**Light-following table robot: beginner's soldering kit**

**Who and why**
- An education supplier sells kits to schools and clubs, for learners of 14 and over.
- The class solders and builds a small robot that shakes itself across the table toward a torch.

**Volume and cost**
- 10,000 kits a year.
- Factory cost under €5, packed. Tooling is paid back in the first year.

**What it must do**
- Turn toward a hand torch 0.3 m away, and creep at 5 mm/s or more on a smooth, dry table indoors.
- Run on 3 V, from batteries sold in any supermarket, for 2 hours in bright light.
- Switch on and off by hand.
- Show a face, so that the front is plain from 2 m.

**Building it**
- No more than 30 joints soldered by hand, to fit one class.
- No software: the learner can follow every function on a circuit diagram.
- Lead-free solder.

**Limits**
- Within 55 × 55 mm on the table and 45 mm high.
- No more than 20 g with batteries, because it will walk off desks.

**Handling**
- A finger presses the battery in with 15 N while the robot stands on the table.
- A finger pushes the on/off control with 3 N.
- The battery comes out only with a tool.

**Who makes it**
- A contract factory for electronics and educational goods. It has plastics moulding, machining, metalwork, printing, board making, and cutting and forming of sheet, film and foam. It buys from the usual component catalogues.

---

**What the battery allows**

Two AAA cells give 3 V, but they weigh about 23 g, over the 20 g limit before anything else is added. One CR2032 weighs 3 g and measures 20 × 3.2 mm, so I take that. Its weakness is about 15 ohms of internal resistance.

A light ready-made shaker is the 10 mm coin vibration motor, at about 1.2 g. Steering needs two. One motor and its driver take about 51 mA on this cell, which leaves 3 − 0.051 × 15 = 2.2 V on the rail. Two together would take about 81 mA and leave 1.8 V. At the start it would be worse, so the motors must never run together.

**Taking turns without software**

A microcontroller could share out the current, but the brief rules out software. An oscillator and a counter do it instead. They feed the light sensors in five steps of about 0.3 s: left, rest, right, rest, rest. The mean from the motors is 51 × 2/5 = 20 mA, or about 21 mA with the chips. Two hours then take 42 mAh of the cell's 210.

As hand-soldered chips with 14 and 16 pins, this circuit would add at least 30 joints. The board maker therefore places it as small surface-mount parts under the board; the program doesn't draw them. The learner makes 27 joints: 8 for resistors, 4 for sensors, 3 for the switch, 6 for transistors, 2 for the cell holder and 4 for motor leads.

**Three feet, two of them shaken**

Brush bristles would also creep, but many tips would have to lean alike. Four feet rock on an uneven table. Three always stand, and a motor on each rear leg shakes its own foot while the other rear foot serves as the pivot.

The motor's tungsten weight is 0.3 g with its centre 2.8 mm out. At 7,000 rpm (733 rad/s) it pulls 0.0003 × 0.0028 × 733² = 0.45 N, or about 0.4 N after the coils on the light side. The whole robot weighs 0.015 × 9.8 = 0.15 N, so the driven foot hops.

To start, the motor must lift its weight: 0.0003 × 9.8 × 0.0028 = 0.008 mN m. With brush friction I estimate 0.02, against about 0.04 available. The rotor's bronze sleeve runs on a 0.8 mm shaft over 1.37 mm, so its pressure is only 0.45 / (0.8 × 1.37) = 0.4 MPa.

**Steering by crossed wires**

Each sensor opens the transistor of the motor on the other side. Light on the left drives the right rear foot forward, and the robot turns left. The rotors must turn as mirror images for both sides to steer alike. I buy one motor type and let the board feed the right one in reverse, so the learner can't mix up two types.

Sensors standing straight up would both see the ceiling. Mine stand on leads bent outward, 90° apart in plan and rising 41°. A level light 45° to the left is 41° off the left sensor's axis and 90° off the right one's. Red heat-shrink tube covers the leads from 2.4 mm above their bend, and leaves the sensor's tip open.

**A body from one flat triangle**

A moulded body would look good, but a mould of, say, €6,000 adds €0.60 to each of the first 10,000 kits. A steel-rule die costs a small part of that. The body is therefore 1 mm PVC sheet: an equilateral triangle of 64 mm with its tips blunted to 1.8 mm. Its three corners are bent down warm by 68°, with an inner radius of 2 mm.

The feet touch the table 23.9 mm from the centre, which puts the tipping line at 11.9 mm. The same blank with legs bent to 90° and the same deck height would bring that line in to 9.9 mm.

The 15 N press lands near the cell's front edge, say 7 mm ahead of the centre, so the front foot carries 15 × 18.9 / 35.8 = 8 N. At the rim of the foam pad the sheet is 26.5 mm wide and the lever is 9.9 mm, so the stress is 6 × 8 × 9.9 / 26.5 = 18 MPa. Further in, and as the legs spread, I estimate 30 to 40 MPa against a yield of about 45. The front of the deck may sink 5 mm or more.

**Joining board and body**

Spacers and screws would add small parts, mass and holes. A die-cut disc of double-sided foam, 28 mm across and 4 mm thick, does the job by itself. The four resistors hang 2.3 mm below the board in its 14 × 21 mm window, 1.7 mm clear of the deck. The bond is 327 mm² on each face, so 15 N presses it with 0.05 MPa on average.

**Board, holder and switch**

The board is 1.6 mm FR4, 34 mm across, drilled for leaded parts that a beginner can solder. The bought holder takes cells of 19.7 to 20 mm. Two lips cover the cell's rear edge by 0.4 mm, and a sprung latch snaps over its front. A small screwdriver pushes the latch forward, off the cell.

The slide switch has three pins through the board, which take a finger's push better than flat pads would. It is bent back 70°, so that its slider points to the rear.

**Leads and face**

The motor leads, 0.6 mm thick, run in slack arcs from 3.2 mm lands over the board's rim to the motors. Each motor sticks to its leg by its own film, 9.4 mm across. Its centre sits 11.8 mm up the leg, so the film ends 0.3 mm below the bend. At 14.2 mm the film's top 2 mm would hang over the bend, and only about four fifths of it would stick. Two die-cut vinyl stickers on the front leg, a beard and a moustache over it, make the face.

**Order of building**

1. Resistors go in from below and are soldered first, because the holder will cover their inner joints.
2. Switch, transistors and sensors follow, then the holder and the motor leads.
3. The cell goes in for a moment and each channel is tried with a torch, because the foam will close off the underside.
4. The pad goes under the board, and the head onto the body.
5. The motors are stuck to the legs, the sleeves shrunk on and the stickers added.
6. The cell's rear edge goes under the lips, and its front is pressed down until the latch snaps.

Only the cell is meant to be replaced. A repair under the board means cutting the foam.

**Check against the brief**

- Size: met, 48.4 × 46.4 × 39.2 mm over front foot, switch slider and sensor sleeves, against 55 × 55 × 45 mm, without the lid (below).
- Mass: met by estimate. The parts add up to about 15 g of the 20 allowed, also without the lid; to be weighed. A fall off a desk is still to be tried.
- 3 V from a common battery: met.
- Two hours: to be tested. 51 mA bursts are hard on a coin cell, and it will give less than its rated 210 mAh.
- 5 mm/s and turning to a torch: to be tested. I estimate 7 to 18 mm/s.
- Hand joints: met, 27 of at most 30. No software: met, but the learner's circuit diagram is still to be drawn. Lead-free: met, with SAC305 solder.
- 15 N on the cell: to be tested. The estimate for the sheet comes close to yield, and the deck sinks. If the body stays bent, it needs thicker sheet: 1.2 mm cuts the stress by 30%.
- 3 N on the switch: to be tested, since its bent pins carry the push. The slider is 7.3 mm behind them, so each outer pin takes 3 × 7.3 / 5 = 4.4 N about 1 mm above the board: some 360 MPa, where brass may yield. The case needs a bracket on the board that keeps it from twisting.
- Face at 2 m: to be tested.
- Battery out only with a tool: missed. A 20 mm cell stays under the lips, but a 19.7 mm cell can be pushed forward 0.5 mm by hand and comes free. The cell also lies open, so the kit doesn't meet rules for child-resistant battery compartments where they apply. A small child could swallow the cell, so before release a lid with a captive screw must be added over the holder, top and sides, and tested to stay shut when the robot falls off a desk. It is not yet drawn, and its fixing, mass and cost have to be worked out.
- Cost at 10,000 a year: not costed. Die-cut body, pad and stickers, catalogue parts and a single motor type serve it. Parts, labour, packing and first-year tooling must be priced against the €5 before release.

Other weak spots:
- A starting motor gets about 2 V, while makers guarantee a start only from 2.3 V. Each lot must be tried on a used cell, and a motor guaranteed to start below 2 V must be found before release.
- The stickers overhang the leg, and their bare adhesive there will pick up dust, so it must be left off there.

design.py (build123d, millimetres) builds the pieces and their assembly, and ends with product, the parts list, where each made piece names the folder of its shop programs. Its other words: bodies: what moves as one, the first standing still; joins: how the copies of a body hold; joints: a tree, each at 0 in the pose drawn; holds_by: the pair that keeps a setting, or hand, or load; flexible: thin and springy; stops: copies that meet at the end of a range; rolls: how it runs on the floor; cables: drawn only; order: each copy with the way it comes from, and how far; show: about six seconds of the product at work; along: threaded on before the wire is fixed; in_place: wound, tied or threaded where it sits; yearly: how many are made in a year; spec: the ratings, loads, sizes and flows of such a product; turn: leaves its place by turning; drives: what moves each axis.

FILE: design.py
"""Light-chasing vibration robot. It looks toward -x; its left side is -y."""
import math

from build123d import *


# Body: an equilateral blank with blunted tips, its three corners bent down as legs
SHEET = 1
BLANK_SIDE = 64
FOOT_W = 1.8
FOLD = 68
FOLD_R = 2
BEND_K = 0.43
DECK_TOP = 17.8
FRONT, LEFT, RIGHT = 180, -60, 60
LEGS = (FRONT, LEFT, RIGHT)

# Foam pad: it bonds to the deck and to the board's face; the parts under the board lie free in its window, and the clipped leads bed in the foam
PAD_D = 28
PAD_T = 4
PAD_WINDOW_W, PAD_WINDOW_L, PAD_WINDOW_R = 14, 21, 2.5

# Board
BOARD_D = 34
BOARD_T = 1.6
STUB_W, STUB_X, STUB_R = 9.5, -17.2, 1  # the stub at the front, where it broke from its panel
BOARD_Z = DECK_TOP + PAD_T
BOARD_TOP = BOARD_Z + BOARD_T
LEAD_D = 0.5
LEAD_HOLE = 0.9
LEAD_TAIL = 1
LAND_D = 1.8
SMALL_HOLE = 0.75
SMALL_LAND_D = 1.05
PIN_HOLE = 1.0
PIN_LAND_D = 2.0
MOTOR_LAND_D = 3.2
MOTOR_LAND_X = 2.2
MOTOR_LAND_Y = 14.6
BLOB_H = 1.7
MENISCUS = 0.3

# Cell: IEC 60086 CR2032
CELL_D = 20
CELL_H = 3.2
CELL_CAP_D = 17.4
CELL_CAP_H = 0.5
CELL_EDGE = 0.4
CELL_PLAY = 0.1  # a side: the plus contact presses the cell against the rear wall, and the bore stops a slide after 0.2
CELL_LIFT = 0.3  # the minus contact holds the cell off its ribs, against lips and latch

# Cell holder, a bought unit: it takes an IEC 60086 CR2032, 19.7 to 20 across and 2.9 to 3.2 high; heights are from the underside of its wall
DRAFT = 0.7
CUP_D = 22.8
BORE_R = CELL_D / 2 + CELL_PLAY
FLOOR = 1.7
RECESS_D, RECESS_H = 14, 0.9  # under the floor: it clears the resistors' leads, even if they are clipped at 1.5
CELL_Z = 2.7
SEAT = CELL_Z - CELL_LIFT
LOW_RIM = 4.6
HIGH_RIM = 6.8
TOWER_H = 9
TOWER_X = -13.2
TOWER_W = 7.3
TOWER_WALL = 0.9
SLOT_W = 1.1  # in the tower's top, between its face and the bar
BAR_W, BAR_H, BAR_DROP = 0.7, 0.6, 0.2
RAMP_FRONT = (-10.4, -6)
RAMP_REAR = (3.5, 8.4)
RIM_CHAMFER = 0.5
SPRING_ROOM_X = -6.3  # the floor is open from the tower to here
SLIT_W, SLIT_H = 1.4, 5.5
LIP_R, LIP_FROM, LIP_TO = 9.7, 2.4, 6.2  # the two rear lips cover 0.4 of the cell's edge, and the plus contact keeps every cell pressed under them
LIP_Z = CELL_Z + CELL_H
LIP_LAND = 0.2
LIP_WINDOW_ROOM = 0.2
RIB_W = 0.9
RIB_FROM = 5
RIB_ANGLES = (60, 120, -60, -120)
FLOOR_HOLE_D = 5
CUP_FILLET = 0.4
PEG_D = 1.2
PEG_H = 0.8
PEG_R = 10.2  # it stands on five pegs under its wall and two feet under its tower
PEG_ANGLES = (0, *RIB_ANGLES)
TOWER_FOOT = (1.6, 2.1)  # along and across
HOLDER_Z = BOARD_TOP + PEG_H

# The holder's contacts: nickel-plated spring strip with tinned pins; their roots sit tight in the cup, and the barbs there are left out
STRIP = 0.2
STRIP_R = 0.4
CONTACT_W = 4.6
PIN_W = 0.8
PIN_L = PEG_H + BOARD_T + LEAD_TAIL
HEEL_GAP = 0.1  # the root widens this far above the board, inside the solder
LEAD_IN = 0.2
PLUS_X = -11.6
PIN_PITCH = 20
MINUS_X = PLUS_X + PIN_PITCH
BITE = 0.2  # both contacts are drawn this far into the cell; free, the nose stands 0.6 in it and the leaf 1.4
# The plus contact folds back under the cell and rises in the tower as a blade. Its nose presses 2.1 N on the cell's side (1 N on the smallest cell).
# A latch, lanced from the blade, snaps over the cell's top, presses 1.9 N (1.5 N) there and holds 9 N. A small screwdriver pushes the blade forward, under the bar, to free the cell.
SPRING_L = 3.6
NOSE_Z, NOSE_LEAN = 4.9, 8
BLADE_TOP, BLADE_FLARE = 8, 13
LATCH_W, LATCH_ROOT = 1.6, 7.5
LATCH_REACH = 0.6  # past the nose, so that it covers as much of every cell
# The minus contact is a leaf that presses 2.9 N on the cell's cap (2.3 N on the lowest cell)
LEAF_FOOT, LEAF_RISE = 1.2, 6
LEAF_TIP, LEAF_DROOP = 1, 30

# Resistors, DIN 0207, under the board: the base resistors in the front row, the pull-downs in the rear row
RESISTOR_D = 2.3
RESISTOR_L = 6.3
RESISTOR_PITCH = 10.16
RESISTOR_X = (-4.7, 5.3)
RESISTOR_Y = 6.7
PULSER_X = sum(RESISTOR_X) / 2  # the board's own small parts lie between the rows

TO92_D = 4.6
TO92_H = 4.6
TO92_FLAT = 1.3
TO92_PITCH = 1.27
TRANSISTOR_R = 15.1
TRANSISTOR_ANGLE = 36
TRANSISTOR_LEG = 4.3

# Slide switch SS12D00, bent back on its pins
SWITCH_X = 14.2
SWITCH_PITCH = 2.5
SWITCH_LEAN = 70
SWITCH_KNEE = 1
SWITCH_LEG = 2.3
SWITCH_L = 8.5
SWITCH_W = 3.7
SWITCH_H = 3.5
SWITCH_WALL = 0.3
SWITCH_BASE = 0.9
SWITCH_TRAVEL = 2
KNOB_W = 1.5
KNOB_L = 4
SLIDE_PLAY = 0.05

# Light sensors, 5 mm with a flat top; lengths run along the stalk from the knee of the leads
SENSOR_D = 5
SENSOR_H = 4
SENSOR_PITCH = 2.54
SENSOR_R = 14.4
SENSOR_ANGLE = 135
SENSOR_LEAN = 49
SENSOR_KNEE = 0.6
SENSOR_LEG = 16
CHIP = (1, 1, 0.3)
CHIP_DEPTH = 0.8
SLEEVE_FROM = 2.4
SLEEVE_WALL = 0.25
SLEEVE_HEAD_D = SENSOR_D + 2 * SLEEVE_WALL
SLEEVE_MOUTH_D = 3.7
SLEEVE_LIP = 0.5
# Rows: length from the root, half width across the leads, half depth, wall
SLEEVE_ROWS = ((0, 2.6, 2.25, 0.3), (1.2, 2.45, 2.1, 0.33), (3, 2.1, 1.7, 0.42), (5, 2, 1.6, 0.45), (8, 2, 1.6, 0.45), (10.6, 2, 1.6, 0.45), (12, 2.05, 1.7, 0.45), (13.2, 2.3, 2.2, 0.45))

# Coin motor 1027; heights are from the underside of its base plate
MOTOR_D = 10
MOTOR_H = 2.7
MOTOR_WALL = 0.25
MOTOR_UP = 11.8
MOTOR_CLOCK = (45, -5)  # left and right: how far the lead tab is turned from upright
TAB_W = 2.6
TAB_END = 6.6
POTTING_H = 1.3
LUG_W, LUG_SEAM, LUG_ANGLES = 3.6, 0.15, (70, 180, -70)  # the base plate's lugs show in notches of the cover; angles are from the lead tab
SHAFT_D = 0.8
MAGNET_D, MAGNET_BORE, MAGNET_H = 8.6, 4.2, 0.6
BRUSH_W, BRUSH_PITCH = 0.4, 2.6
ROTOR_D = 9
ROTOR_Z = 1.05
ROTOR_H = 1.25
COMMUTATOR_T = 0.15
BUSH_D = 1.8
BUSH_PLAY = 0.04
COIL_D, COIL_BORE, COIL_R, COIL_ANGLE = 3, 1.1, 2.7, 75
WEIGHT_R, WEIGHT_SPAN = 1.6, 110
END_PLAY = 0.03
TAPE_D = 9.4
TAPE_T = 0.1
DISC_D = 9.2
DISC_T = 0.3
WIRE_D = 0.6
# Each lead, in the order of the lands: where it leaves its solder, then its slack arc; heights are from the board's top
LEAD_WAYS = (
    (((-2.2, -15.6, 0.9), (0, -1, 0)), ((-1.4, -19.2, -2.4), (0.4, -0.2, -1))),
    (((2.2, -15.4, 0.9), (-0.3, -1, 0.1)), ((1.1, -18.6, -1.7), (0.2, -0.1, -1))),
    (((2.6, 14.8, 1.4), (0.4, 0.2, 1)), ((6, 16, 3.2), (1, 0.2, 0)), ((9.2, 16.2, 0), (0.1, 0, -1))),
    (((-1.4, 15.3, 0.9), (1, 0.7, 0.1)), ((5, 17.4, 2), (1, 0, 0)), ((8.1, 16.8, -0.6), (0.1, -0.1, -1))),
)

# Stickers: half outlines, across the front leg and up from its foot
FILM = 0.15
MOUSTACHE_TOP = ((0, 17.6), (1.2, 18.6), (2.9, 19.1), (5.3, 17.5), (6.6, 14.8), (7.7, 12.9), (9.1, 12.4), (10.4, 12.9), (11.3, 13.9))
MOUSTACHE_UNDER = ((11.6, 13.7), (11.2, 12.2), (10, 10.7), (8, 10), (5.5, 10.5), (3.3, 12.2), (1.8, 14.5), (0, 15.8))
BEARD_SIDE = ((0, 2.7), (3, 3.2), (5.6, 5.7), (6.8, 9.4), (6.2, 13.9))
BEARD_TOP = ((4.6, 13.9), (3.2, 12), (0, 10.9))


def sin(a):
    return math.sin(math.radians(a))


def cos(a):
    return math.cos(math.radians(a))


def tan(a):
    return math.tan(math.radians(a))


UP = (Align.CENTER, Align.CENTER, Align.MIN)
CORNER_R = BLANK_SIDE / math.sqrt(3)
TIP_R = CORNER_R - FOOT_W / 2 / tan(30)
LEG_L = (DECK_TOP - SHEET - FOLD_R * (1 - cos(FOLD))) / sin(FOLD)
FOLD_L = math.radians(FOLD) * (FOLD_R + BEND_K * SHEET)
DECK_R = TIP_R - LEG_L - FOLD_L
FOOT_R = DECK_R + FOLD_R * sin(FOLD) + LEG_L * cos(FOLD)

# A contact's runs: a straight length, then the bend that follows it (+ turns toward the rear)
STRIP_MID_R = STRIP_R + STRIP / 2
NOSE_X = CELL_PLAY - CELL_D / 2 + BITE - STRIP / 2
NOSE_L = (NOSE_Z - STRIP_MID_R * (4 + 2 * sin(NOSE_LEAN))) / cos(NOSE_LEAN)
RETURN_L = PLUS_X + SPRING_L + NOSE_L * sin(NOSE_LEAN) + 2 * STRIP_MID_R * (1 - cos(NOSE_LEAN)) - NOSE_X
FLARE_L = (BLADE_TOP - NOSE_Z - STRIP_MID_R * sin(BLADE_FLARE)) / cos(BLADE_FLARE)
PLUS_RUNS = ((PIN_L, 90), (SPRING_L, -180), (RETURN_L, 90 + NOSE_LEAN), (NOSE_L, -NOSE_LEAN - BLADE_FLARE), (FLARE_L, 0))
LEAF_L = (CELL_Z + BITE - FLOOR - STRIP - 2 * STRIP_MID_R * (1 - cos(LEAF_RISE))) / sin(LEAF_RISE)
MINUS_RUNS = ((PIN_L + FLOOR - STRIP_R, -90), (LEAF_FOOT, LEAF_RISE), (LEAF_L, -LEAF_DROOP), (LEAF_TIP, 0))


def half_width(r):
    """Half the blank's width at r from its centre, toward a corner."""
    return (CORNER_R - r) * tan(30)


def leg_face(angle):
    """The outer face of a leg: origin at the foot, y up the leg, z outward."""
    return Rot(0, 0, angle) * Pos(FOOT_R, 0, 0) * Rot(0, FOLD, 0) * Rot(0, 0, 90) * Pos(0, 0, SHEET)


def leaning(x, knee, lean, angle=0):
    """The frame of a part whose leads rise from the board at x, and bend outward at the knee."""
    return Rot(0, 0, angle) * Pos(x, 0, BOARD_TOP + knee) * Rot(0, lean, 0)


def row(pitch, count):
    return [(k - (count - 1) / 2) * pitch for k in range(count)]


SIDES = (-1, 1)
RESISTORS = [Pos(x, side * RESISTOR_Y) for x in RESISTOR_X for side in SIDES]
RESISTOR_HOLES = [at * Rot(0, 0, turn) * Pos(0, RESISTOR_PITCH / 2) for at in RESISTORS for turn in (0, 180)]
TRANSISTOR_HOLES = [Rot(0, 0, side * TRANSISTOR_ANGLE) * Pos(TRANSISTOR_R, y) for side in SIDES for y in row(TO92_PITCH, 3)]
SENSOR_HOLES = [Rot(0, 0, side * SENSOR_ANGLE) * Pos(SENSOR_R, y) for side in SIDES for y in row(SENSOR_PITCH, 2)]
SWITCH_HOLES = [Pos(SWITCH_X, y) for y in row(SWITCH_PITCH, 3)]
HOLDER_HOLES = [Pos(PLUS_X, 0), Pos(MINUS_X, 0)]
# For the left motor's red and black lead, then for the right motor's
MOTOR_LANDS = [Pos(side * lead * MOTOR_LAND_X, side * MOTOR_LAND_Y) for side in SIDES for lead in (1, -1)]


def make_body():
    axis = Pos(DECK_R, 0, DECK_TOP - SHEET - FOLD_R)
    with BuildPart() as fold:
        with BuildSketch(Plane.YZ.offset(DECK_R)):
            with Locations((0, DECK_TOP - SHEET / 2)):
                Rectangle(BLANK_SIDE, SHEET)
        revolve(axis=Axis(axis.position, (0, 1, 0)), revolution_arc=FOLD)
        for share in (0, 0.25, 0.5, 0.75, 1):
            with BuildSketch(Plane(axis * Rot(0, FOLD * share, 0) * Plane.YZ.location)):
                with Locations((0, FOLD_R + SHEET / 2)):
                    Rectangle(2 * half_width(DECK_R + FOLD_L * share), 2 * SHEET)
        loft(mode=Mode.INTERSECT)
    with BuildPart() as body:
        with BuildSketch(Plane.XY.offset(DECK_TOP)):
            RegularPolygon(CORNER_R, 3, rotation=FRONT)
            with PolarLocations(DECK_R, 3, FRONT):
                Rectangle(BLANK_SIDE, BLANK_SIDE, align=(Align.MIN, Align.CENTER), mode=Mode.SUBTRACT)
        extrude(amount=-SHEET)
        with PolarLocations(0, 3, FRONT):
            add(fold.part)
        with BuildSketch(*[Plane(leg_face(angle)) for angle in LEGS]):
            top = half_width(DECK_R + FOLD_L)
            Polygon((-FOOT_W / 2, 0), (FOOT_W / 2, 0), (top, LEG_L), (-top, LEG_L), align=None)
        extrude(amount=-SHEET)
    return body.part


def disc(d, t, bore=0):
    with BuildPart() as part:
        with BuildSketch():
            Circle(d / 2)
            if bore:
                Circle(bore / 2, mode=Mode.SUBTRACT)
        extrude(amount=t)
    return part.part


def make_pad():
    with BuildPart() as pad:
        with BuildSketch():
            Circle(PAD_D / 2)
            with Locations((PULSER_X, 0)):
                RectangleRounded(PAD_WINDOW_W, PAD_WINDOW_L, PAD_WINDOW_R, mode=Mode.SUBTRACT)
        extrude(amount=PAD_T)
    return pad.part


def make_motor_tape():
    return disc(TAPE_D, TAPE_T)


def make_motor_disc():
    return disc(DISC_D, DISC_T)


def make_moustache():
    with BuildPart() as sticker:
        with BuildSketch():
            with BuildLine():
                Spline(*MOUSTACHE_TOP)
                Line(MOUSTACHE_TOP[-1], MOUSTACHE_UNDER[0])
                Spline(*MOUSTACHE_UNDER)
                mirror(about=Plane.YZ)
            make_face()
        extrude(amount=FILM, dir=(0, 0, 1))
    return sticker.part


def make_beard():
    with BuildPart() as sticker:
        with BuildSketch():
            with BuildLine():
                for half in (BEARD_SIDE, BEARD_TOP[::-1]):
                    Spline(*[(-u, v) for u, v in half[:0:-1]], *half)
                for side in SIDES:
                    Line(*[(side * u, v) for u, v in (BEARD_SIDE[-1], BEARD_TOP[0])])
            make_face()
        extrude(amount=FILM, dir=(0, 0, 1))
    return sticker.part


def make_board():
    with BuildPart() as board:
        with BuildSketch() as plan:
            Circle(BOARD_D / 2)
            Rectangle(-STUB_X, STUB_W, align=(Align.MAX, Align.CENTER))
            fillet(plan.vertices().group_by(Axis.X)[1], STUB_R)
        extrude(amount=BOARD_T)
        with Locations(*RESISTOR_HOLES, *SENSOR_HOLES, *SWITCH_HOLES):
            Hole(LEAD_HOLE / 2)
        with Locations(*TRANSISTOR_HOLES):
            Hole(SMALL_HOLE / 2)
        with Locations(*HOLDER_HOLES):
            Hole(PIN_HOLE / 2)
    return board.part


def make_holder_cup():
    lip_rows = [(0, side * (LIP_FROM + LIP_TO) / 2) for side in SIDES]
    mouth = BORE_R + RIM_CHAMFER
    room_x, room_w = TOWER_X + TOWER_WALL, TOWER_W - 2 * TOWER_WALL
    with BuildPart() as lead_in:
        with BuildSketch(Plane.XZ):
            Polygon((0, LIP_Z), (BORE_R, LIP_Z), (mouth, HIGH_RIM), (0, HIGH_RIM), align=None)
        revolve(axis=Axis.Z)
        split(bisect_by=Plane.YZ)
    with BuildPart() as lips:
        with BuildSketch(Plane.XZ):
            Polygon((LIP_R, LIP_Z), (mouth, LIP_Z), (mouth, HIGH_RIM), (LIP_R, LIP_Z + LIP_LAND), align=None)
        revolve(axis=Axis.Z)
        with Locations(*lip_rows):
            Box(CUP_D, LIP_TO - LIP_FROM, TOWER_H, align=(Align.MIN, Align.CENTER, Align.MIN), mode=Mode.INTERSECT)
    with BuildPart() as cup:
        with BuildSketch() as plan:
            Circle(CUP_D / 2)
            Rectangle(-TOWER_X, TOWER_W, align=(Align.MAX, Align.CENTER))
            fillet(plan.vertices().group_by(Axis.X)[1], CUP_FILLET)
        extrude(amount=TOWER_H, taper=DRAFT)
        with Locations((0, 0, FLOOR)):
            Cylinder(BORE_R, TOWER_H, align=UP, mode=Mode.SUBTRACT)
        # The rear rim slopes in toward the cell, and carries the lips
        add(lead_in.part, mode=Mode.SUBTRACT)
        add(lips.part)
        # The side walls are cut low, so that fingers reach the cell
        with BuildSketch(Plane.XZ):
            Polygon((RAMP_FRONT[0], TOWER_H), (RAMP_FRONT[1], LOW_RIM), (RAMP_REAR[0], LOW_RIM), (RAMP_REAR[1], HIGH_RIM), (CUP_D, HIGH_RIM), (CUP_D, TOWER_H), align=None)
        extrude(amount=CUP_D, both=True, mode=Mode.SUBTRACT)
        # Ribs that seat the cell
        with Locations(*[Rot(0, 0, angle) * Pos(RIB_FROM, 0, FLOOR) for angle in RIB_ANGLES]):
            Box(BORE_R + CUP_FILLET - RIB_FROM, RIB_W, SEAT - FLOOR, align=(Align.MIN, Align.CENTER, Align.MIN))
        # The tower is open to the cell and through the floor, and has a slit in its face
        with Locations((room_x, 0)):
            Box(SPRING_ROOM_X - room_x, room_w, TOWER_H, align=(Align.MIN, Align.CENTER, Align.MIN), mode=Mode.SUBTRACT)
            Box(2 * TOWER_WALL, SLIT_W, SLIT_H, align=UP, mode=Mode.SUBTRACT)
        # A bar ties its side walls together over the blade, and leaves a narrow slot in its top
        with Locations((room_x + SLOT_W, 0, TOWER_H - BAR_DROP)):
            Box(BAR_W, room_w, BAR_H, align=(Align.MIN, Align.CENTER, Align.MAX))
        # The floor's recess, its opening, and the windows under the lips
        Cylinder(RECESS_D / 2, RECESS_H, align=UP, mode=Mode.SUBTRACT)
        with BuildSketch():
            with Locations(*lip_rows):
                Rectangle(CUP_D, LIP_TO - LIP_FROM, align=(Align.MIN, Align.CENTER))
            Circle(BORE_R, mode=Mode.INTERSECT)
            Circle(LIP_R - LIP_WINDOW_ROOM, mode=Mode.SUBTRACT)
            Circle(FLOOR_HOLE_D / 2)
        extrude(amount=FLOOR, mode=Mode.SUBTRACT)
        # Pegs and feet
        with BuildSketch():
            with Locations(*[Rot(0, 0, angle) * Pos(PEG_R, 0) for angle in PEG_ANGLES]):
                Circle(PEG_D / 2)
            with Locations(*[(PLUS_X, side * CONTACT_W / 2) for side in SIDES]):
                Rectangle(*TOWER_FOOT)
        extrude(amount=-PEG_H)
        # The seats of the contacts' roots, and the room for the minus contact's bend
        with Locations(*[at * Pos(0, 0, HEEL_GAP - PEG_H) for at in HOLDER_HOLES]):
            Box(STRIP, CONTACT_W, PEG_H + FLOOR, align=UP, mode=Mode.SUBTRACT)
        with Locations((MINUS_X, 0, FLOOR)):
            Box(STRIP_MID_R, CONTACT_W, STRIP_R, align=(Align.MAX, Align.CENTER, Align.MAX), mode=Mode.SUBTRACT)
    return cup.part


def strip_side(runs):
    """The side outline of a contact that rises from the tip of its pin."""
    at, heading = Vector(0, -PIN_L), 0
    with BuildSketch(Plane.XZ, mode=Mode.PRIVATE) as side:
        for length, turn in runs:
            with Locations(Pos(at) * Rot(0, 0, -heading)):
                Rectangle(STRIP, length, align=(Align.CENTER, Align.MIN))
            at += Vector(sin(heading), cos(heading)) * length
            if turn:
                centre = at + Vector(cos(heading), -sin(heading)) * math.copysign(STRIP_MID_R, turn)
                arc = [centre + (at - centre).rotate(Axis.Z, -turn * share) for share in (0, 0.5, 1)]
                with BuildLine():
                    bend = ThreePointArc(*arc)
                trace(bend, STRIP)
                at, heading = arc[-1], heading + turn
    return side.sketch


def contact(runs):
    """A bent strip, cut down at its root to a solder pin with a lead-in."""
    heel = HEEL_GAP - PEG_H
    with BuildPart() as strip:
        extrude(strip_side(runs), amount=CONTACT_W / 2, both=True)
        with BuildSketch(Plane.YZ):
            Polygon((PIN_W / 2 - LEAD_IN, -PIN_L), (CONTACT_W, -PIN_L), (CONTACT_W, heel), (PIN_W / 2, heel), (PIN_W / 2, 2 * LEAD_IN - PIN_L), align=None)
            mirror(about=Plane.YZ)
        extrude(amount=STRIP, both=True, mode=Mode.SUBTRACT)
    return strip.part


def make_plus_contact():
    root = Vector(NOSE_X - PLUS_X - (LATCH_ROOT - NOSE_Z - STRIP_MID_R * tan(BLADE_FLARE / 2)) * tan(BLADE_FLARE), LATCH_ROOT)
    tip = Vector(NOSE_X + STRIP / 2 + LATCH_REACH - PLUS_X, LIP_Z)
    length = (tip - root).length
    half = Vector(STRIP / 2 * length / (LATCH_ROOT - LIP_Z), 0)
    with BuildPart() as blade:
        add(contact(PLUS_RUNS))
        with Locations((root.X, 0, LATCH_ROOT)):
            Box(2 * length, LATCH_W, length * cos(BLADE_FLARE), align=(Align.CENTER, Align.CENTER, Align.MAX), mode=Mode.SUBTRACT)
        with BuildSketch(Plane.XZ):
            Polygon(root - half, tip - 2 * half, tip, root + half, align=None)
        extrude(amount=LATCH_W / 2, both=True)
    return blade.part


def make_minus_contact():
    return contact(MINUS_RUNS)


def make_cell():
    with BuildPart() as cell:
        with Locations((0, 0, CELL_CAP_H)):
            Cylinder(CELL_D / 2, CELL_H - CELL_CAP_H, align=UP)
        fillet(cell.edges().filter_by(GeomType.CIRCLE), CELL_EDGE)
        Cylinder(CELL_CAP_D / 2, CELL_CAP_H, align=UP)
    return cell.part


def bent_lead(knee, lean, length):
    """A lead that rises through the board (z = 0 is its top), and leans toward +x."""
    with BuildPart() as lead:
        with BuildLine(Plane.XZ) as path:
            FilletPolyline((0, -BOARD_T - LEAD_TAIL), (0, knee), (length * sin(lean), knee + length * cos(lean)), radius=LEAD_D)
        with BuildSketch(Plane.XY.offset(-BOARD_T - LEAD_TAIL)):
            Circle(LEAD_D / 2)
        sweep(path=path.line)
    return lead.part


def make_resistor():
    with BuildPart() as resistor:
        with BuildSketch():
            with Locations(*[(0, y) for y in row(RESISTOR_L * 0.7, 2)]):
                RectangleRounded(RESISTOR_D, RESISTOR_L * 0.3, 0.6)
            Rectangle(RESISTOR_D * 0.88, RESISTOR_L * 0.7)
            split(bisect_by=Plane.YZ)
        revolve(axis=Axis.Y)
    return resistor.part


def make_resistor_lead():
    low = -BOARD_T - RESISTOR_D / 2
    with BuildPart() as lead:
        with BuildLine(Plane.YZ) as path:
            FilletPolyline((0, LEAD_TAIL), (0, low), ((RESISTOR_L - RESISTOR_PITCH) / 2, low), radius=LEAD_D)
        with BuildSketch(Plane.XY.offset(LEAD_TAIL)):
            Circle(LEAD_D / 2)
        sweep(path=path.line)
    return lead.part


def make_transistor():
    with BuildPart() as case:
        with BuildSketch():
            Circle(TO92_D / 2)
            split(bisect_by=Plane.YZ.offset(-TO92_FLAT))
        extrude(amount=TO92_H)
        fillet(case.faces().sort_by(Axis.Z)[-1].edges(), 0.2)
    return case.part


def make_transistor_lead():
    with BuildPart() as lead:
        with Locations((0, 0, -BOARD_T - LEAD_TAIL)):
            Cylinder(LEAD_D / 2, LEAD_TAIL + BOARD_T + TRANSISTOR_LEG, align=UP)
    return lead.part


def make_switch():
    with BuildPart() as case:
        Box(SWITCH_W, SWITCH_L, SWITCH_H, align=UP)
        fillet(case.faces().sort_by(Axis.Z)[-1].edges(), SWITCH_WALL)
        Box(SWITCH_W - 2 * SWITCH_WALL, SWITCH_L - 2 * SWITCH_WALL, SWITCH_H - SWITCH_WALL, align=UP, mode=Mode.SUBTRACT)
        Box(KNOB_W + 2 * SLIDE_PLAY, KNOB_W + SWITCH_TRAVEL, SWITCH_H, align=UP, mode=Mode.SUBTRACT)
        # The side walls end in claws round the base
        Box(SWITCH_W, SWITCH_L / 2, SWITCH_BASE, align=UP, mode=Mode.SUBTRACT)
    return case.part


def make_switch_base():
    with BuildPart() as base:
        Box(SWITCH_W - 2 * SWITCH_WALL, SWITCH_L - 2 * SWITCH_WALL, SWITCH_BASE, align=UP)
        Box(SWITCH_W, SWITCH_L / 2, SWITCH_BASE, align=UP)
        with Locations(*[(0, y) for y in row(SWITCH_PITCH, 3)]):
            Hole(LEAD_D / 2)
    return base.part


def make_switch_pin():
    return bent_lead(SWITCH_KNEE, SWITCH_LEAN, SWITCH_LEG + SWITCH_BASE)


def make_switch_slider():
    with BuildPart() as slider:
        with Locations((0, 0, SWITCH_BASE + SLIDE_PLAY)):
            Box(SWITCH_W - 2 * (SWITCH_WALL + SLIDE_PLAY), SWITCH_L / 2, SWITCH_H - SWITCH_BASE - SWITCH_WALL - 2 * SLIDE_PLAY, align=UP)
            Box(KNOB_W, KNOB_W, SWITCH_H + KNOB_L - SWITCH_BASE - SLIDE_PLAY, align=UP)
        chamfer(slider.faces().sort_by(Axis.Z)[-1].edges(), 0.1)
    return slider.part


def make_light_sensor():
    with BuildPart() as sensor:
        Cylinder(SENSOR_D / 2, SENSOR_H, align=UP)
        fillet(sensor.edges().filter_by(GeomType.CIRCLE), 0.2)
        with Locations(*[(0, y) for y in row(SENSOR_PITCH, 2)]):
            Cylinder(LEAD_D / 2, SENSOR_H - CHIP_DEPTH, align=UP, mode=Mode.SUBTRACT)
        with Locations((0, 0, SENSOR_H - CHIP_DEPTH)):
            add(make_sensor_chip(), mode=Mode.SUBTRACT)
    return sensor.part


def make_sensor_chip():
    with BuildPart() as chip:
        Box(*CHIP, align=UP)
        Box(LEAD_D, SENSOR_PITCH / 2, CHIP[2], align=(Align.CENTER, Align.MIN, Align.MIN))
    return chip.part


def make_sensor_lead():
    return bent_lead(SENSOR_KNEE, SENSOR_LEAN, SENSOR_LEG + SENSOR_H - CHIP_DEPTH)


def make_sleeve():
    """Heat-shrink tube as shrunk: oval over the leads, full at the root, and curled in over the sensor's rim."""
    seat = SENSOR_LEG - SLEEVE_FROM
    top, shoulder = seat + SENSOR_H, seat - SLEEVE_WALL / 2
    with BuildPart() as sleeve:
        with BuildSketch(Plane.XZ) as head:
            Polygon((0, shoulder - SLEEVE_HEAD_D / 2), (SLEEVE_HEAD_D / 2, shoulder), (SLEEVE_HEAD_D / 2, top + SLEEVE_LIP), (0, top + SLEEVE_LIP), align=None)
            fillet(head.vertices().group_by(Axis.X)[-1], 0.7)
        revolve(axis=Axis.Z)
        for walls, mode in ((0, Mode.ADD), (1, Mode.SUBTRACT)):
            for z, across, deep, wall in SLEEVE_ROWS:
                with BuildSketch(Plane.XY.offset(z)):
                    Ellipse(deep - walls * wall, across - walls * wall)
            loft(mode=mode)
        with BuildSketch(Plane.XZ):
            neck = SLEEVE_ROWS[-1][0] - 0.1
            Polygon((0, neck), (SLEEVE_MOUTH_D / 2, neck), (SENSOR_D / 2, seat), (SENSOR_D / 2, top), (SLEEVE_MOUTH_D / 2, top + 0.1), (SLEEVE_MOUTH_D / 2, top + 1), (0, top + 1), align=None)
        revolve(axis=Axis.Z, mode=Mode.SUBTRACT)
    return sleeve.part


def solder(hole, land):
    """A joint: a cone round the clipped lead below the board, the filled hole, and a low meniscus above."""
    with BuildPart() as joint:
        with BuildSketch(Plane.XZ):
            low = -BOARD_T - LEAD_TAIL + 0.1
            Polygon((0, low), (hole / 2 + 0.05, low), (land / 2, -BOARD_T), (hole / 2, -BOARD_T), (hole / 2, 0), (land / 2, 0), (hole / 2 + 0.05, MENISCUS), (0, MENISCUS), align=None)
        revolve(axis=Axis.Z)
    return joint.part


def make_solder_joint(hole=LEAD_HOLE, land=LAND_D):
    with BuildPart() as joint:
        add(solder(hole, land))
        Hole(LEAD_D / 2)
    return joint.part


def make_small_solder_joint():
    return make_solder_joint(SMALL_HOLE, SMALL_LAND_D)


def make_pin_solder_joint():
    with BuildPart() as joint:
        add(solder(PIN_HOLE, PIN_LAND_D))
        Box(STRIP, PIN_W, 2 * PIN_L, mode=Mode.SUBTRACT)
        with Locations((0, 0, HEEL_GAP)):
            Box(STRIP, PIN_LAND_D, PEG_H, align=UP, mode=Mode.SUBTRACT)
    return joint.part


def make_solder_blob():
    with BuildPart() as blob:
        with BuildSketch(Plane.XZ):
            Ellipse(MOTOR_LAND_D / 2, BLOB_H)
            Rectangle(MOTOR_LAND_D, 2 * BLOB_H, align=Align.MIN, mode=Mode.INTERSECT)
        revolve(axis=Axis.Z)
    return blob.part


def make_motor():
    """The drawn cover; the lead tab points to +y."""
    with BuildPart() as cover:
        Cylinder(MOTOR_D / 2, MOTOR_H, align=UP)
        fillet(cover.edges().sort_by(Axis.Z)[-1], MOTOR_WALL + 0.1)
        Cylinder(MOTOR_D / 2 - MOTOR_WALL, MOTOR_H - MOTOR_WALL, align=UP, mode=Mode.SUBTRACT)
        Box(TAB_W, MOTOR_D, MOTOR_WALL, align=(Align.CENTER, Align.MIN, Align.MIN), mode=Mode.SUBTRACT)
        with Locations(*[Rot(0, 0, angle) for angle in LUG_ANGLES]):
            Box(LUG_W + 2 * LUG_SEAM, MOTOR_D, MOTOR_WALL + LUG_SEAM, align=(Align.CENTER, Align.MIN, Align.MIN), mode=Mode.SUBTRACT)
        Hole(SHAFT_D / 2)
    return cover.part


def make_motor_base():
    """Base plate with its lugs, the lead tab, the fixed shaft and the two brushes."""
    with BuildPart() as base:
        with BuildSketch():
            with Locations(*[Rot(0, 0, angle) for angle in LUG_ANGLES]):
                Rectangle(LUG_W, MOTOR_D, align=(Align.CENTER, Align.MIN))
            Circle(MOTOR_D / 2, mode=Mode.INTERSECT)
            Circle(MOTOR_D / 2 - MOTOR_WALL)
            Rectangle(TAB_W, TAB_END, align=(Align.CENTER, Align.MIN))
        extrude(amount=MOTOR_WALL)
        Cylinder(SHAFT_D / 2, MOTOR_H, align=UP)
        with BuildSketch(*[Plane.YZ.offset(x) for x in row(BRUSH_PITCH, 2)]):
            Polygon((-1.2, MOTOR_WALL), (-0.9, MOTOR_WALL), (0.6, ROTOR_Z), (0.3, ROTOR_Z), align=None)
        extrude(amount=BRUSH_W / 2, both=True)
    return base.part


def make_motor_potting():
    """The bead of resin over the leads' joints on the tab."""
    with BuildPart() as bead:
        Box(TAB_W, TAB_END, POTTING_H, align=(Align.CENTER, Align.MIN, Align.MIN))
        fillet([edge for edge in bead.edges() if edge.center().Z > 0], 0.7)
        Cylinder(MOTOR_D / 2, POTTING_H, align=UP, mode=Mode.SUBTRACT)
    return bead.part


def make_motor_magnet():
    return disc(MAGNET_D, MAGNET_H, MAGNET_BORE)


def make_motor_washer():
    return disc(BUSH_D, ROTOR_Z - MOTOR_WALL - END_PLAY, SHAFT_D)


def make_rotor_bush():
    return disc(BUSH_D, MOTOR_H - MOTOR_WALL - ROTOR_Z - END_PLAY, SHAFT_D + BUSH_PLAY)


def make_rotor_coil():
    return disc(COIL_D, ROTOR_H - COMMUTATOR_T, COIL_BORE)


def make_rotor_weight():
    """Tungsten sector on the heavy side, -y."""
    with BuildPart() as weight:
        with BuildSketch(Plane.XZ.rotated((0, 0, -90 - WEIGHT_SPAN / 2))):
            with Locations((WEIGHT_R, 0)):
                Rectangle(ROTOR_D / 2 - WEIGHT_R, ROTOR_H - COMMUTATOR_T, align=Align.MIN)
        revolve(axis=Axis.Z, revolution_arc=WEIGHT_SPAN)
    return weight.part


COILS = [Rot(0, 0, side * COIL_ANGLE) * Pos(0, COIL_R, COMMUTATOR_T) for side in SIDES]


def make_rotor():
    """Commutator disc, and the resin that is moulded round bush, coils and weight."""
    coil, weight = make_rotor_coil(), make_rotor_weight()
    with BuildPart() as rotor:
        with BuildSketch():
            Circle(ROTOR_D / 2)
            split(bisect_by=Plane.XZ.offset(-COIL_R))
        extrude(amount=ROTOR_H)
        Hole(BUSH_D / 2)
        with Locations(*COILS):
            add(coil, mode=Mode.SUBTRACT)
        with Locations((0, 0, COMMUTATOR_T)):
            add(weight, mode=Mode.SUBTRACT)
    return rotor.part

ON_BOARD = Pos(0, 0, BOARD_TOP)
UNDER_BOARD = Pos(0, 0, BOARD_Z) * Rot(0, 180, 0)
UNDER_FACE = Pos(0, 0, BOARD_Z - RESISTOR_D / 2)
SWITCH = leaning(SWITCH_X, SWITCH_KNEE, SWITCH_LEAN) * Pos(0, 0, SWITCH_LEG)
TRANSISTORS = [ON_BOARD * Rot(0, 0, side * TRANSISTOR_ANGLE) * Pos(TRANSISTOR_R, 0, TRANSISTOR_LEG) for side in SIDES]
STALKS = [leaning(SENSOR_R, SENSOR_KNEE, SENSOR_LEAN, side * SENSOR_ANGLE) for side in SIDES]
SEATS = [leg_face(angle) * Pos(0, MOTOR_UP, TAPE_T) for angle in (LEFT, RIGHT)]
MOTORS = [seat * Rot(0, 0, clock) for seat, clock in zip(SEATS, MOTOR_CLOCK)]
ROTORS = [seat * Pos(0, 0, ROTOR_Z) for seat in SEATS]

if __name__ == "__main__":
    joint, small_joint, pin_joint, blob = make_solder_joint(), make_small_solder_joint(), make_pin_solder_joint(), make_solder_blob()
    assembly = Compound(children=[
        Location() * make_body(),  # Body-1
        Pos(0, 0, DECK_TOP) * make_pad(),  # Pad-1
        leg_face(FRONT) * make_beard(),  # Beard-1
        leg_face(FRONT) * Pos(0, 0, FILM) * make_moustache(),  # Moustache-1
        Pos(0, 0, BOARD_Z) * make_board(),  # Board-1
        Pos(0, 0, HOLDER_Z) * make_holder_cup(),  # Holder cup-1
        Pos(PLUS_X, 0, HOLDER_Z) * make_plus_contact(),  # Plus contact-1
        Pos(MINUS_X, 0, HOLDER_Z) * make_minus_contact(),  # Minus contact-1
        Pos(CELL_PLAY, 0, HOLDER_Z + CELL_Z) * make_cell(),  # Cell-1
        *[UNDER_FACE * at * make_resistor() for at in RESISTORS[:2]],  # Base resistor
        *[ON_BOARD * at * make_resistor_lead() for at in RESISTOR_HOLES[:4]],  # Base resistor lead
        *[UNDER_FACE * at * make_resistor() for at in RESISTORS[2:]],  # Resistor
        *[ON_BOARD * at * make_resistor_lead() for at in RESISTOR_HOLES[4:]],  # Resistor lead
        *[at * make_transistor() for at in TRANSISTORS],  # Transistor
        *[ON_BOARD * at * make_transistor_lead() for at in TRANSISTOR_HOLES],  # Transistor lead
        SWITCH * make_switch(),  # Switch-1
        SWITCH * make_switch_base(),  # Switch base-1
        SWITCH * Pos(0, SWITCH_TRAVEL / 2) * make_switch_slider(),  # Switch slider-1
        *[ON_BOARD * at * make_switch_pin() for at in SWITCH_HOLES],  # Switch pin
        *[at * Pos(0, 0, SENSOR_LEG) * make_light_sensor() for at in STALKS],  # Light sensor
        *[at * Pos(0, 0, SENSOR_LEG + SENSOR_H - CHIP_DEPTH) * make_sensor_chip() for at in STALKS],  # Sensor chip
        *[ON_BOARD * at * make_sensor_lead() for at in SENSOR_HOLES],  # Sensor lead
        *[at * Pos(0, 0, SLEEVE_FROM) * make_sleeve() for at in STALKS],  # Sleeve
        *[at * UNDER_BOARD * joint for at in RESISTOR_HOLES],  # Solder joint
        *[at * ON_BOARD * joint for at in SENSOR_HOLES + SWITCH_HOLES],  # Solder joint
        *[at * ON_BOARD * small_joint for at in TRANSISTOR_HOLES],  # Small solder joint
        *[at * ON_BOARD * pin_joint for at in HOLDER_HOLES],  # Pin solder joint
        *[at * ON_BOARD * blob for at in MOTOR_LANDS],  # Solder blob
        *[at * Pos(0, 0, -TAPE_T) * make_motor_tape() for at in MOTORS],  # Motor tape
        *[at * make_motor() for at in MOTORS],  # Motor
        *[at * make_motor_base() for at in MOTORS],  # Motor base
        *[at * Pos(0, 0, MOTOR_WALL) * make_motor_potting() for at in MOTORS],  # Motor potting
        *[at * Pos(0, 0, MOTOR_WALL) * make_motor_magnet() for at in MOTORS],  # Motor magnet
        *[at * Pos(0, 0, MOTOR_WALL) * make_motor_washer() for at in MOTORS],  # Motor washer
        *[at * Pos(0, 0, MOTOR_H) * make_motor_disc() for at in MOTORS],  # Motor disc
        *[at * make_rotor() for at in ROTORS],  # Rotor
        *[at * make_rotor_bush() for at in ROTORS],  # Rotor bush
        *[at * Pos(0, 0, COMMUTATOR_T) * make_rotor_weight() for at in ROTORS],  # Rotor weight
        *[at * coil * make_rotor_coil() for at in ROTORS for coil in COILS],  # Rotor coil
    ])


def copies(name, *numbers):
    return [f"{name}-{n}" for n in numbers]


def point(place, x=0, y=0, z=0):
    return [round(v, 3) for v in (place * Pos(x, y, z)).position]


def way(place, x=0, y=0, z=1):
    return [round(v, 5) for v in (place * Pos(x, y, z)).position - place.position]


def bought(name, finish, material, grams):
    return {"bought": name, "finish": finish, "material": material, "grams": grams}


def motor_lead(n):
    """From its blob of solder, in a slack arc over the board's rim, to the motor's tab."""
    motor, red = MOTORS[n // 2], n % 2 == 0
    tab = point(motor, (-1 if red else 1) * TAB_W / 5, TAB_END - 0.5, MOTOR_WALL + POTTING_H * 0.7)
    return {"d": WIRE_D, "finish": "red plastic" if red else "black plastic", "through": [
        *[["frame", point(ON_BOARD, *at), list(heading)] for at, heading in LEAD_WAYS[n]],
        ["frame", tab, way(motor, 0, -1, -0.35)]]}


# Both motors are one part. The board feeds the right one the other way round: seen from outside, the left turns counterclockwise and the right clockwise.
MOTOR = "coin vibration motor 1027, brushed, 3 V 70 mA 10000 rpm, CCW from the cover's side with red on plus, with leads, adhesive base and foam cap"
HOLDER = "coin cell holder for CR2032, through-hole, tinned pins 20 apart, with latching plus contact"
SLIDE_SWITCH = "slide switch SS12D00G4, SPDT 0.3 A 30 V"
SENSOR = "phototransistor 5 mm flat top, visible light"
TRANSISTOR = "NPN transistor S8050, TO-92"
BASE_RESISTOR = "metal film resistor 1k 0.25 W"
RESISTOR = "metal film resistor 10k 0.25 W"
SOLDER = "solder wire SAC305"
TIN = "tin"
ROTOR_JOINTS = ("left rotor", "right rotor")
ROTOR_PARTS = [[f"Rotor-{n}", f"Rotor bush-{n}", f"Rotor weight-{n}", *copies("Rotor coil", 2 * n - 1, 2 * n)] for n in (1, 2)]
MOTOR_PARTS = [[f"{name}-{n}" for name in ("Motor", "Motor base", "Motor potting", "Motor magnet", "Motor washer", "Motor tape", "Motor disc")] + ROTOR_PARTS[n - 1] for n in (1, 2)]
SOLDERED = list(zip(
    copies("Solder joint", *range(1, 16)) + copies("Small solder joint", *range(1, 7)) + copies("Pin solder joint", 1, 2),
    copies("Base resistor lead", 1, 2, 3, 4) + copies("Resistor lead", 1, 2, 3, 4) + copies("Sensor lead", 1, 2, 3, 4) + copies("Switch pin", 1, 2, 3) + copies("Transistor lead", *range(1, 7)) + ["Plus contact-1", "Minus contact-1"]))
ABOVE, BELOW = [0, 0, 1], [0, 0, -1]
CELL_TILT = 25
BURSTS, BURST_TURN, BURST_STEP = 8, 1440, 6

product = {
    "name": "Light-chasing vibration robot",
    "yearly": 10000,
    "pieces": {
        "Body": {"folder": "body", "material": "PVC", "finish": "white plastic"},
        "Pad": {"folder": "pad", "material": "foam", "finish": "#e4e4e0 foam"},
        "Beard": {"folder": "beard", "material": "PVC", "finish": "#40324a plastic"},
        "Moustache": {"folder": "moustache", "material": "PVC", "finish": "#383044 plastic"},
        "Board": {"folder": "board", "material": "FR4", "finish": "#d8901c plastic"},
        "Holder cup": bought(HOLDER, "black plastic", "PBT-GF30", 1.35),
        "Plus contact": {**bought(HOLDER, "nickel", "stainless spring steel 301", 0.12), "flexible": True},
        "Minus contact": {**bought(HOLDER, "nickel", "stainless spring steel 301", 0.11), "flexible": True},
        "Sleeve": {**bought("heat-shrink tube 5 mm 2:1, polyolefin", "#e0302c plastic", "LDPE", 0.1), "flexible": True},  # cross-linked
        "Cell": bought("lithium coin cell CR2032, 3 V 210 mAh", "silver", "stainless steel 430", 3.0),
        "Base resistor": bought(BASE_RESISTOR, "#3a86c8 paint", "ceramic", 0.1),
        "Base resistor lead": bought(BASE_RESISTOR, TIN, "copper", 0.01),
        "Resistor": bought(RESISTOR, "#3a86c8 paint", "ceramic", 0.1),
        "Resistor lead": bought(RESISTOR, TIN, "copper", 0.01),
        "Transistor": bought(TRANSISTOR, "black plastic", "epoxy", 0.14),
        "Transistor lead": bought(TRANSISTOR, TIN, "copper", 0.012),
        "Switch": bought(SLIDE_SWITCH, "nickel", "steel DC01", 0.22),
        "Switch base": bought(SLIDE_SWITCH, "#7a4420 plastic", "phenolic laminate", 0.035),
        "Switch slider": bought(SLIDE_SWITCH, "black plastic", "PA6", 0.05),
        "Switch pin": bought(SLIDE_SWITCH, TIN, "brass C260", 0.012),
        "Light sensor": bought(SENSOR, "clear", "epoxy", 0.1),
        "Sensor chip": bought(SENSOR, "#30242c plastic", "silicon", 0.001),
        "Sensor lead": bought(SENSOR, TIN, "copper", 0.04),
        "Solder joint": bought(SOLDER, TIN, "tin", 0.018),
        "Small solder joint": bought(SOLDER, TIN, "tin", 0.008),
        "Pin solder joint": bought(SOLDER, TIN, "tin", 0.022),
        "Solder blob": bought(SOLDER, TIN, "tin", 0.07),
        "Motor": bought(MOTOR, "nickel", "steel DC01", 0.3),
        "Motor base": bought(MOTOR, "nickel", "steel DC01", 0.16),
        "Motor potting": bought(MOTOR, "#a89c78 plastic", "epoxy", 0.005),
        "Motor magnet": bought(MOTOR, "dark grey paint", "NdFeB", 0.2),
        "Motor washer": bought(MOTOR, "white plastic", "PTFE", 0.003),
        "Motor tape": bought(MOTOR, "#d8d4c8 plastic", "PET", 0.01),
        "Motor disc": bought(MOTOR, "black foam", "foam", 0.004),
        "Rotor": bought(MOTOR, "#d8d0b8 plastic", "PBT-GF30", 0.07),
        "Rotor bush": bought(MOTOR, "bronze", "sintered bronze", 0.02),
        "Rotor weight": bought(MOTOR, "steel", "tungsten", 0.3),
        "Rotor coil": bought(MOTOR, "copper", "copper", 0.05),
    },
    "bodies": {"frame": ["Body-1"], "left rotor": ROTOR_PARTS[0], "right rotor": ROTOR_PARTS[1], "slider": ["Switch slider-1"]},
    "joins": [
        ["Pad-1", "Body-1", "glue"],
        ["Board-1", "Pad-1", "glue"],
        ["Beard-1", "Body-1", "glue"],
        ["Moustache-1", "Beard-1", "glue"],
        ["Moustache-1", "Body-1", "glue"],  # it dips from the beard onto the leg, and is drawn flat
        ["Cell-1", "Plus contact-1", "snap"],
        *[[tin, other, "solder"] for tin, lead in SOLDERED for other in (lead, "Board-1")],
        *[[tin, "Board-1", "solder"] for tin in copies("Solder blob", 1, 2, 3, 4)],
        *[[f"Sleeve-{n}", f"Light sensor-{n}", "press"] for n in (1, 2)],  # shrunk on with hot air
        *[[f"Motor tape-{n}", "Body-1", "glue"] for n in (1, 2)],
    ],
    "joints": [
        *[{"name": name, "type": "hinge", "on": "frame", "moves": name, "at": point(at), "axis": way(at)} for name, at in zip(ROTOR_JOINTS, ROTORS)],
        {"name": "switch", "type": "slide", "on": "frame", "moves": "slider", "at": point(SWITCH, z=SWITCH_H / 2), "axis": [0, -1, 0], "range": [0, SWITCH_TRAVEL], "holds_by": ["Switch slider-1", "Switch-1"]},
    ],
    "stops": [{"joint": "switch", "at": at, "between": ["Switch slider-1", "Switch-1"]} for at in (0, SWITCH_TRAVEL)],
    # What a motor gives on the cell, which it has to itself during its burst: 7000 rpm on 2.1 V and 50 mA, which shakes with 0.4 N.
    # At rest it takes 63 mA, and starts with 0.04 mN m or more against 0.02 of weight and brushes.
    "drives": [{"joint": name, "by": [f"Motor-{n}", f"Rotor-{n}"], "rated": 0.00003, "peak": 0.00004, "speed": 42000} for n, name in enumerate(ROTOR_JOINTS, 1)],
    # Rail BAT: the CR2032, 3 V behind 15 ohms, through the plus contact to the switch's middle pin; the minus contact is ground.
    # Rail VCC: behind the switch, which is the only stop; 2.2 V at 51 mA during a burst, and 21 mA in the mean with both sensors lit.
    # Pulser: an oscillator and a counter under the board feed the sensors in turn (left, rest, right, rest, rest), so that the motors never load the cell together
    # Left motor: red lead on VCC, black lead on the collector of Q1 (S8050, 0.5 A), a diode across it; the right sensor feeds Q1's base.
    # Right motor, reversed: black lead on VCC, red lead on the collector of Q2, a diode across it; the left sensor feeds Q2's base.
    # Sensors: on their own sleeved leads, from the pulser through 1k to a base, with 10k to ground. There is no brake or encoder.
    "cables": [motor_lead(n) for n in range(len(MOTOR_LANDS))],
    "order": [
        {"group": "head", "steps": [
            {"put": ["Board-1"]},
            *[{"put": [f"{name}-{n}", *copies(f"{name} lead", 2 * n - 1, 2 * n)], "from": BELOW, "travel": 8} for name in ("Base resistor", "Resistor") for n in (1, 2)],
            {"put": copies("Solder joint", *range(1, 9)), "in_place": "poured"},
            {"put": ["Switch-1", "Switch base-1", "Switch slider-1", *copies("Switch pin", 1, 2, 3)], "from": ABOVE, "travel": 8},
            *[{"put": [f"Transistor-{n}", *copies("Transistor lead", 3 * n - 2, 3 * n - 1, 3 * n)], "from": ABOVE, "travel": 12} for n in (1, 2)],
            *[{"put": [f"Light sensor-{n}", f"Sensor chip-{n}", *copies("Sensor lead", 2 * n - 1, 2 * n)], "from": ABOVE, "travel": 15} for n in (1, 2)],
            *[{"put": [tin], "in_place": "poured"} for tin, _ in SOLDERED[8:21]],
            {"put": ["Holder cup-1", "Plus contact-1", "Minus contact-1"], "from": ABOVE, "travel": 22},
            # The motors' leads are soldered here, and the motors hang on them until they are stuck to the legs
            {"put": copies("Pin solder joint", 1, 2) + copies("Solder blob", 1, 2, 3, 4), "in_place": "poured"},
            # The pad's window finds the resistors
            {"put": ["Pad-1"], "from": BELOW, "travel": 10},
        ]},
        {"put": ["Body-1"]},
        {"put": ["@head"], "from": ABOVE, "travel": 15},
        *[{"put": parts, "from": way(at), "travel": 12} for parts, at in zip(MOTOR_PARTS, MOTORS)],
        *[{"put": [f"Sleeve-{n}"], "from": way(STALKS[n - 1]), "travel": 22} for n in (1, 2)],
        *[{"put": [sticker], "from": way(leg_face(FRONT)), "travel": 12} for sticker in ("Beard-1", "Moustache-1")],
        # The cell's rear edge goes under the lips; then its front is pressed down until the latch snaps over it
        {"put": ["Cell-1"], "turn": {"at": [round(math.sqrt(LIP_R ** 2 - LIP_TO ** 2), 2), 0, HOLDER_Z + LIP_Z], "axis": [0, 1, 0], "angle": CELL_TILT},
         "from": way(Rot(0, CELL_TILT, 0), -1, 0, 0), "travel": 24},
    ],
    "rolls": {"along": [-1, 0, 0], "wheels": []},
    "show": [
        {"move": {"switch": SWITCH_TRAVEL}, "seconds": 0.6},
        *[{"move": {ROTOR_JOINTS[k % 2]: (-1) ** k * (k // 2 + 1) * BURST_TURN, "roll": (k + 1) * BURST_STEP}, "seconds": 0.6, "steady": True} for k in range(BURSTS)],
        {"move": {"switch": 0}, "seconds": 0.6},
    ],
    "spec": {
        "grams": 15,
        "volts": 3,
        # A finger that presses the cell in, and one that works the switch
        "loads": [{"on": "Cell-1", "newtons": 15, "way": BELOW}, {"joint": "switch", "newtons": 3}],
    },
}
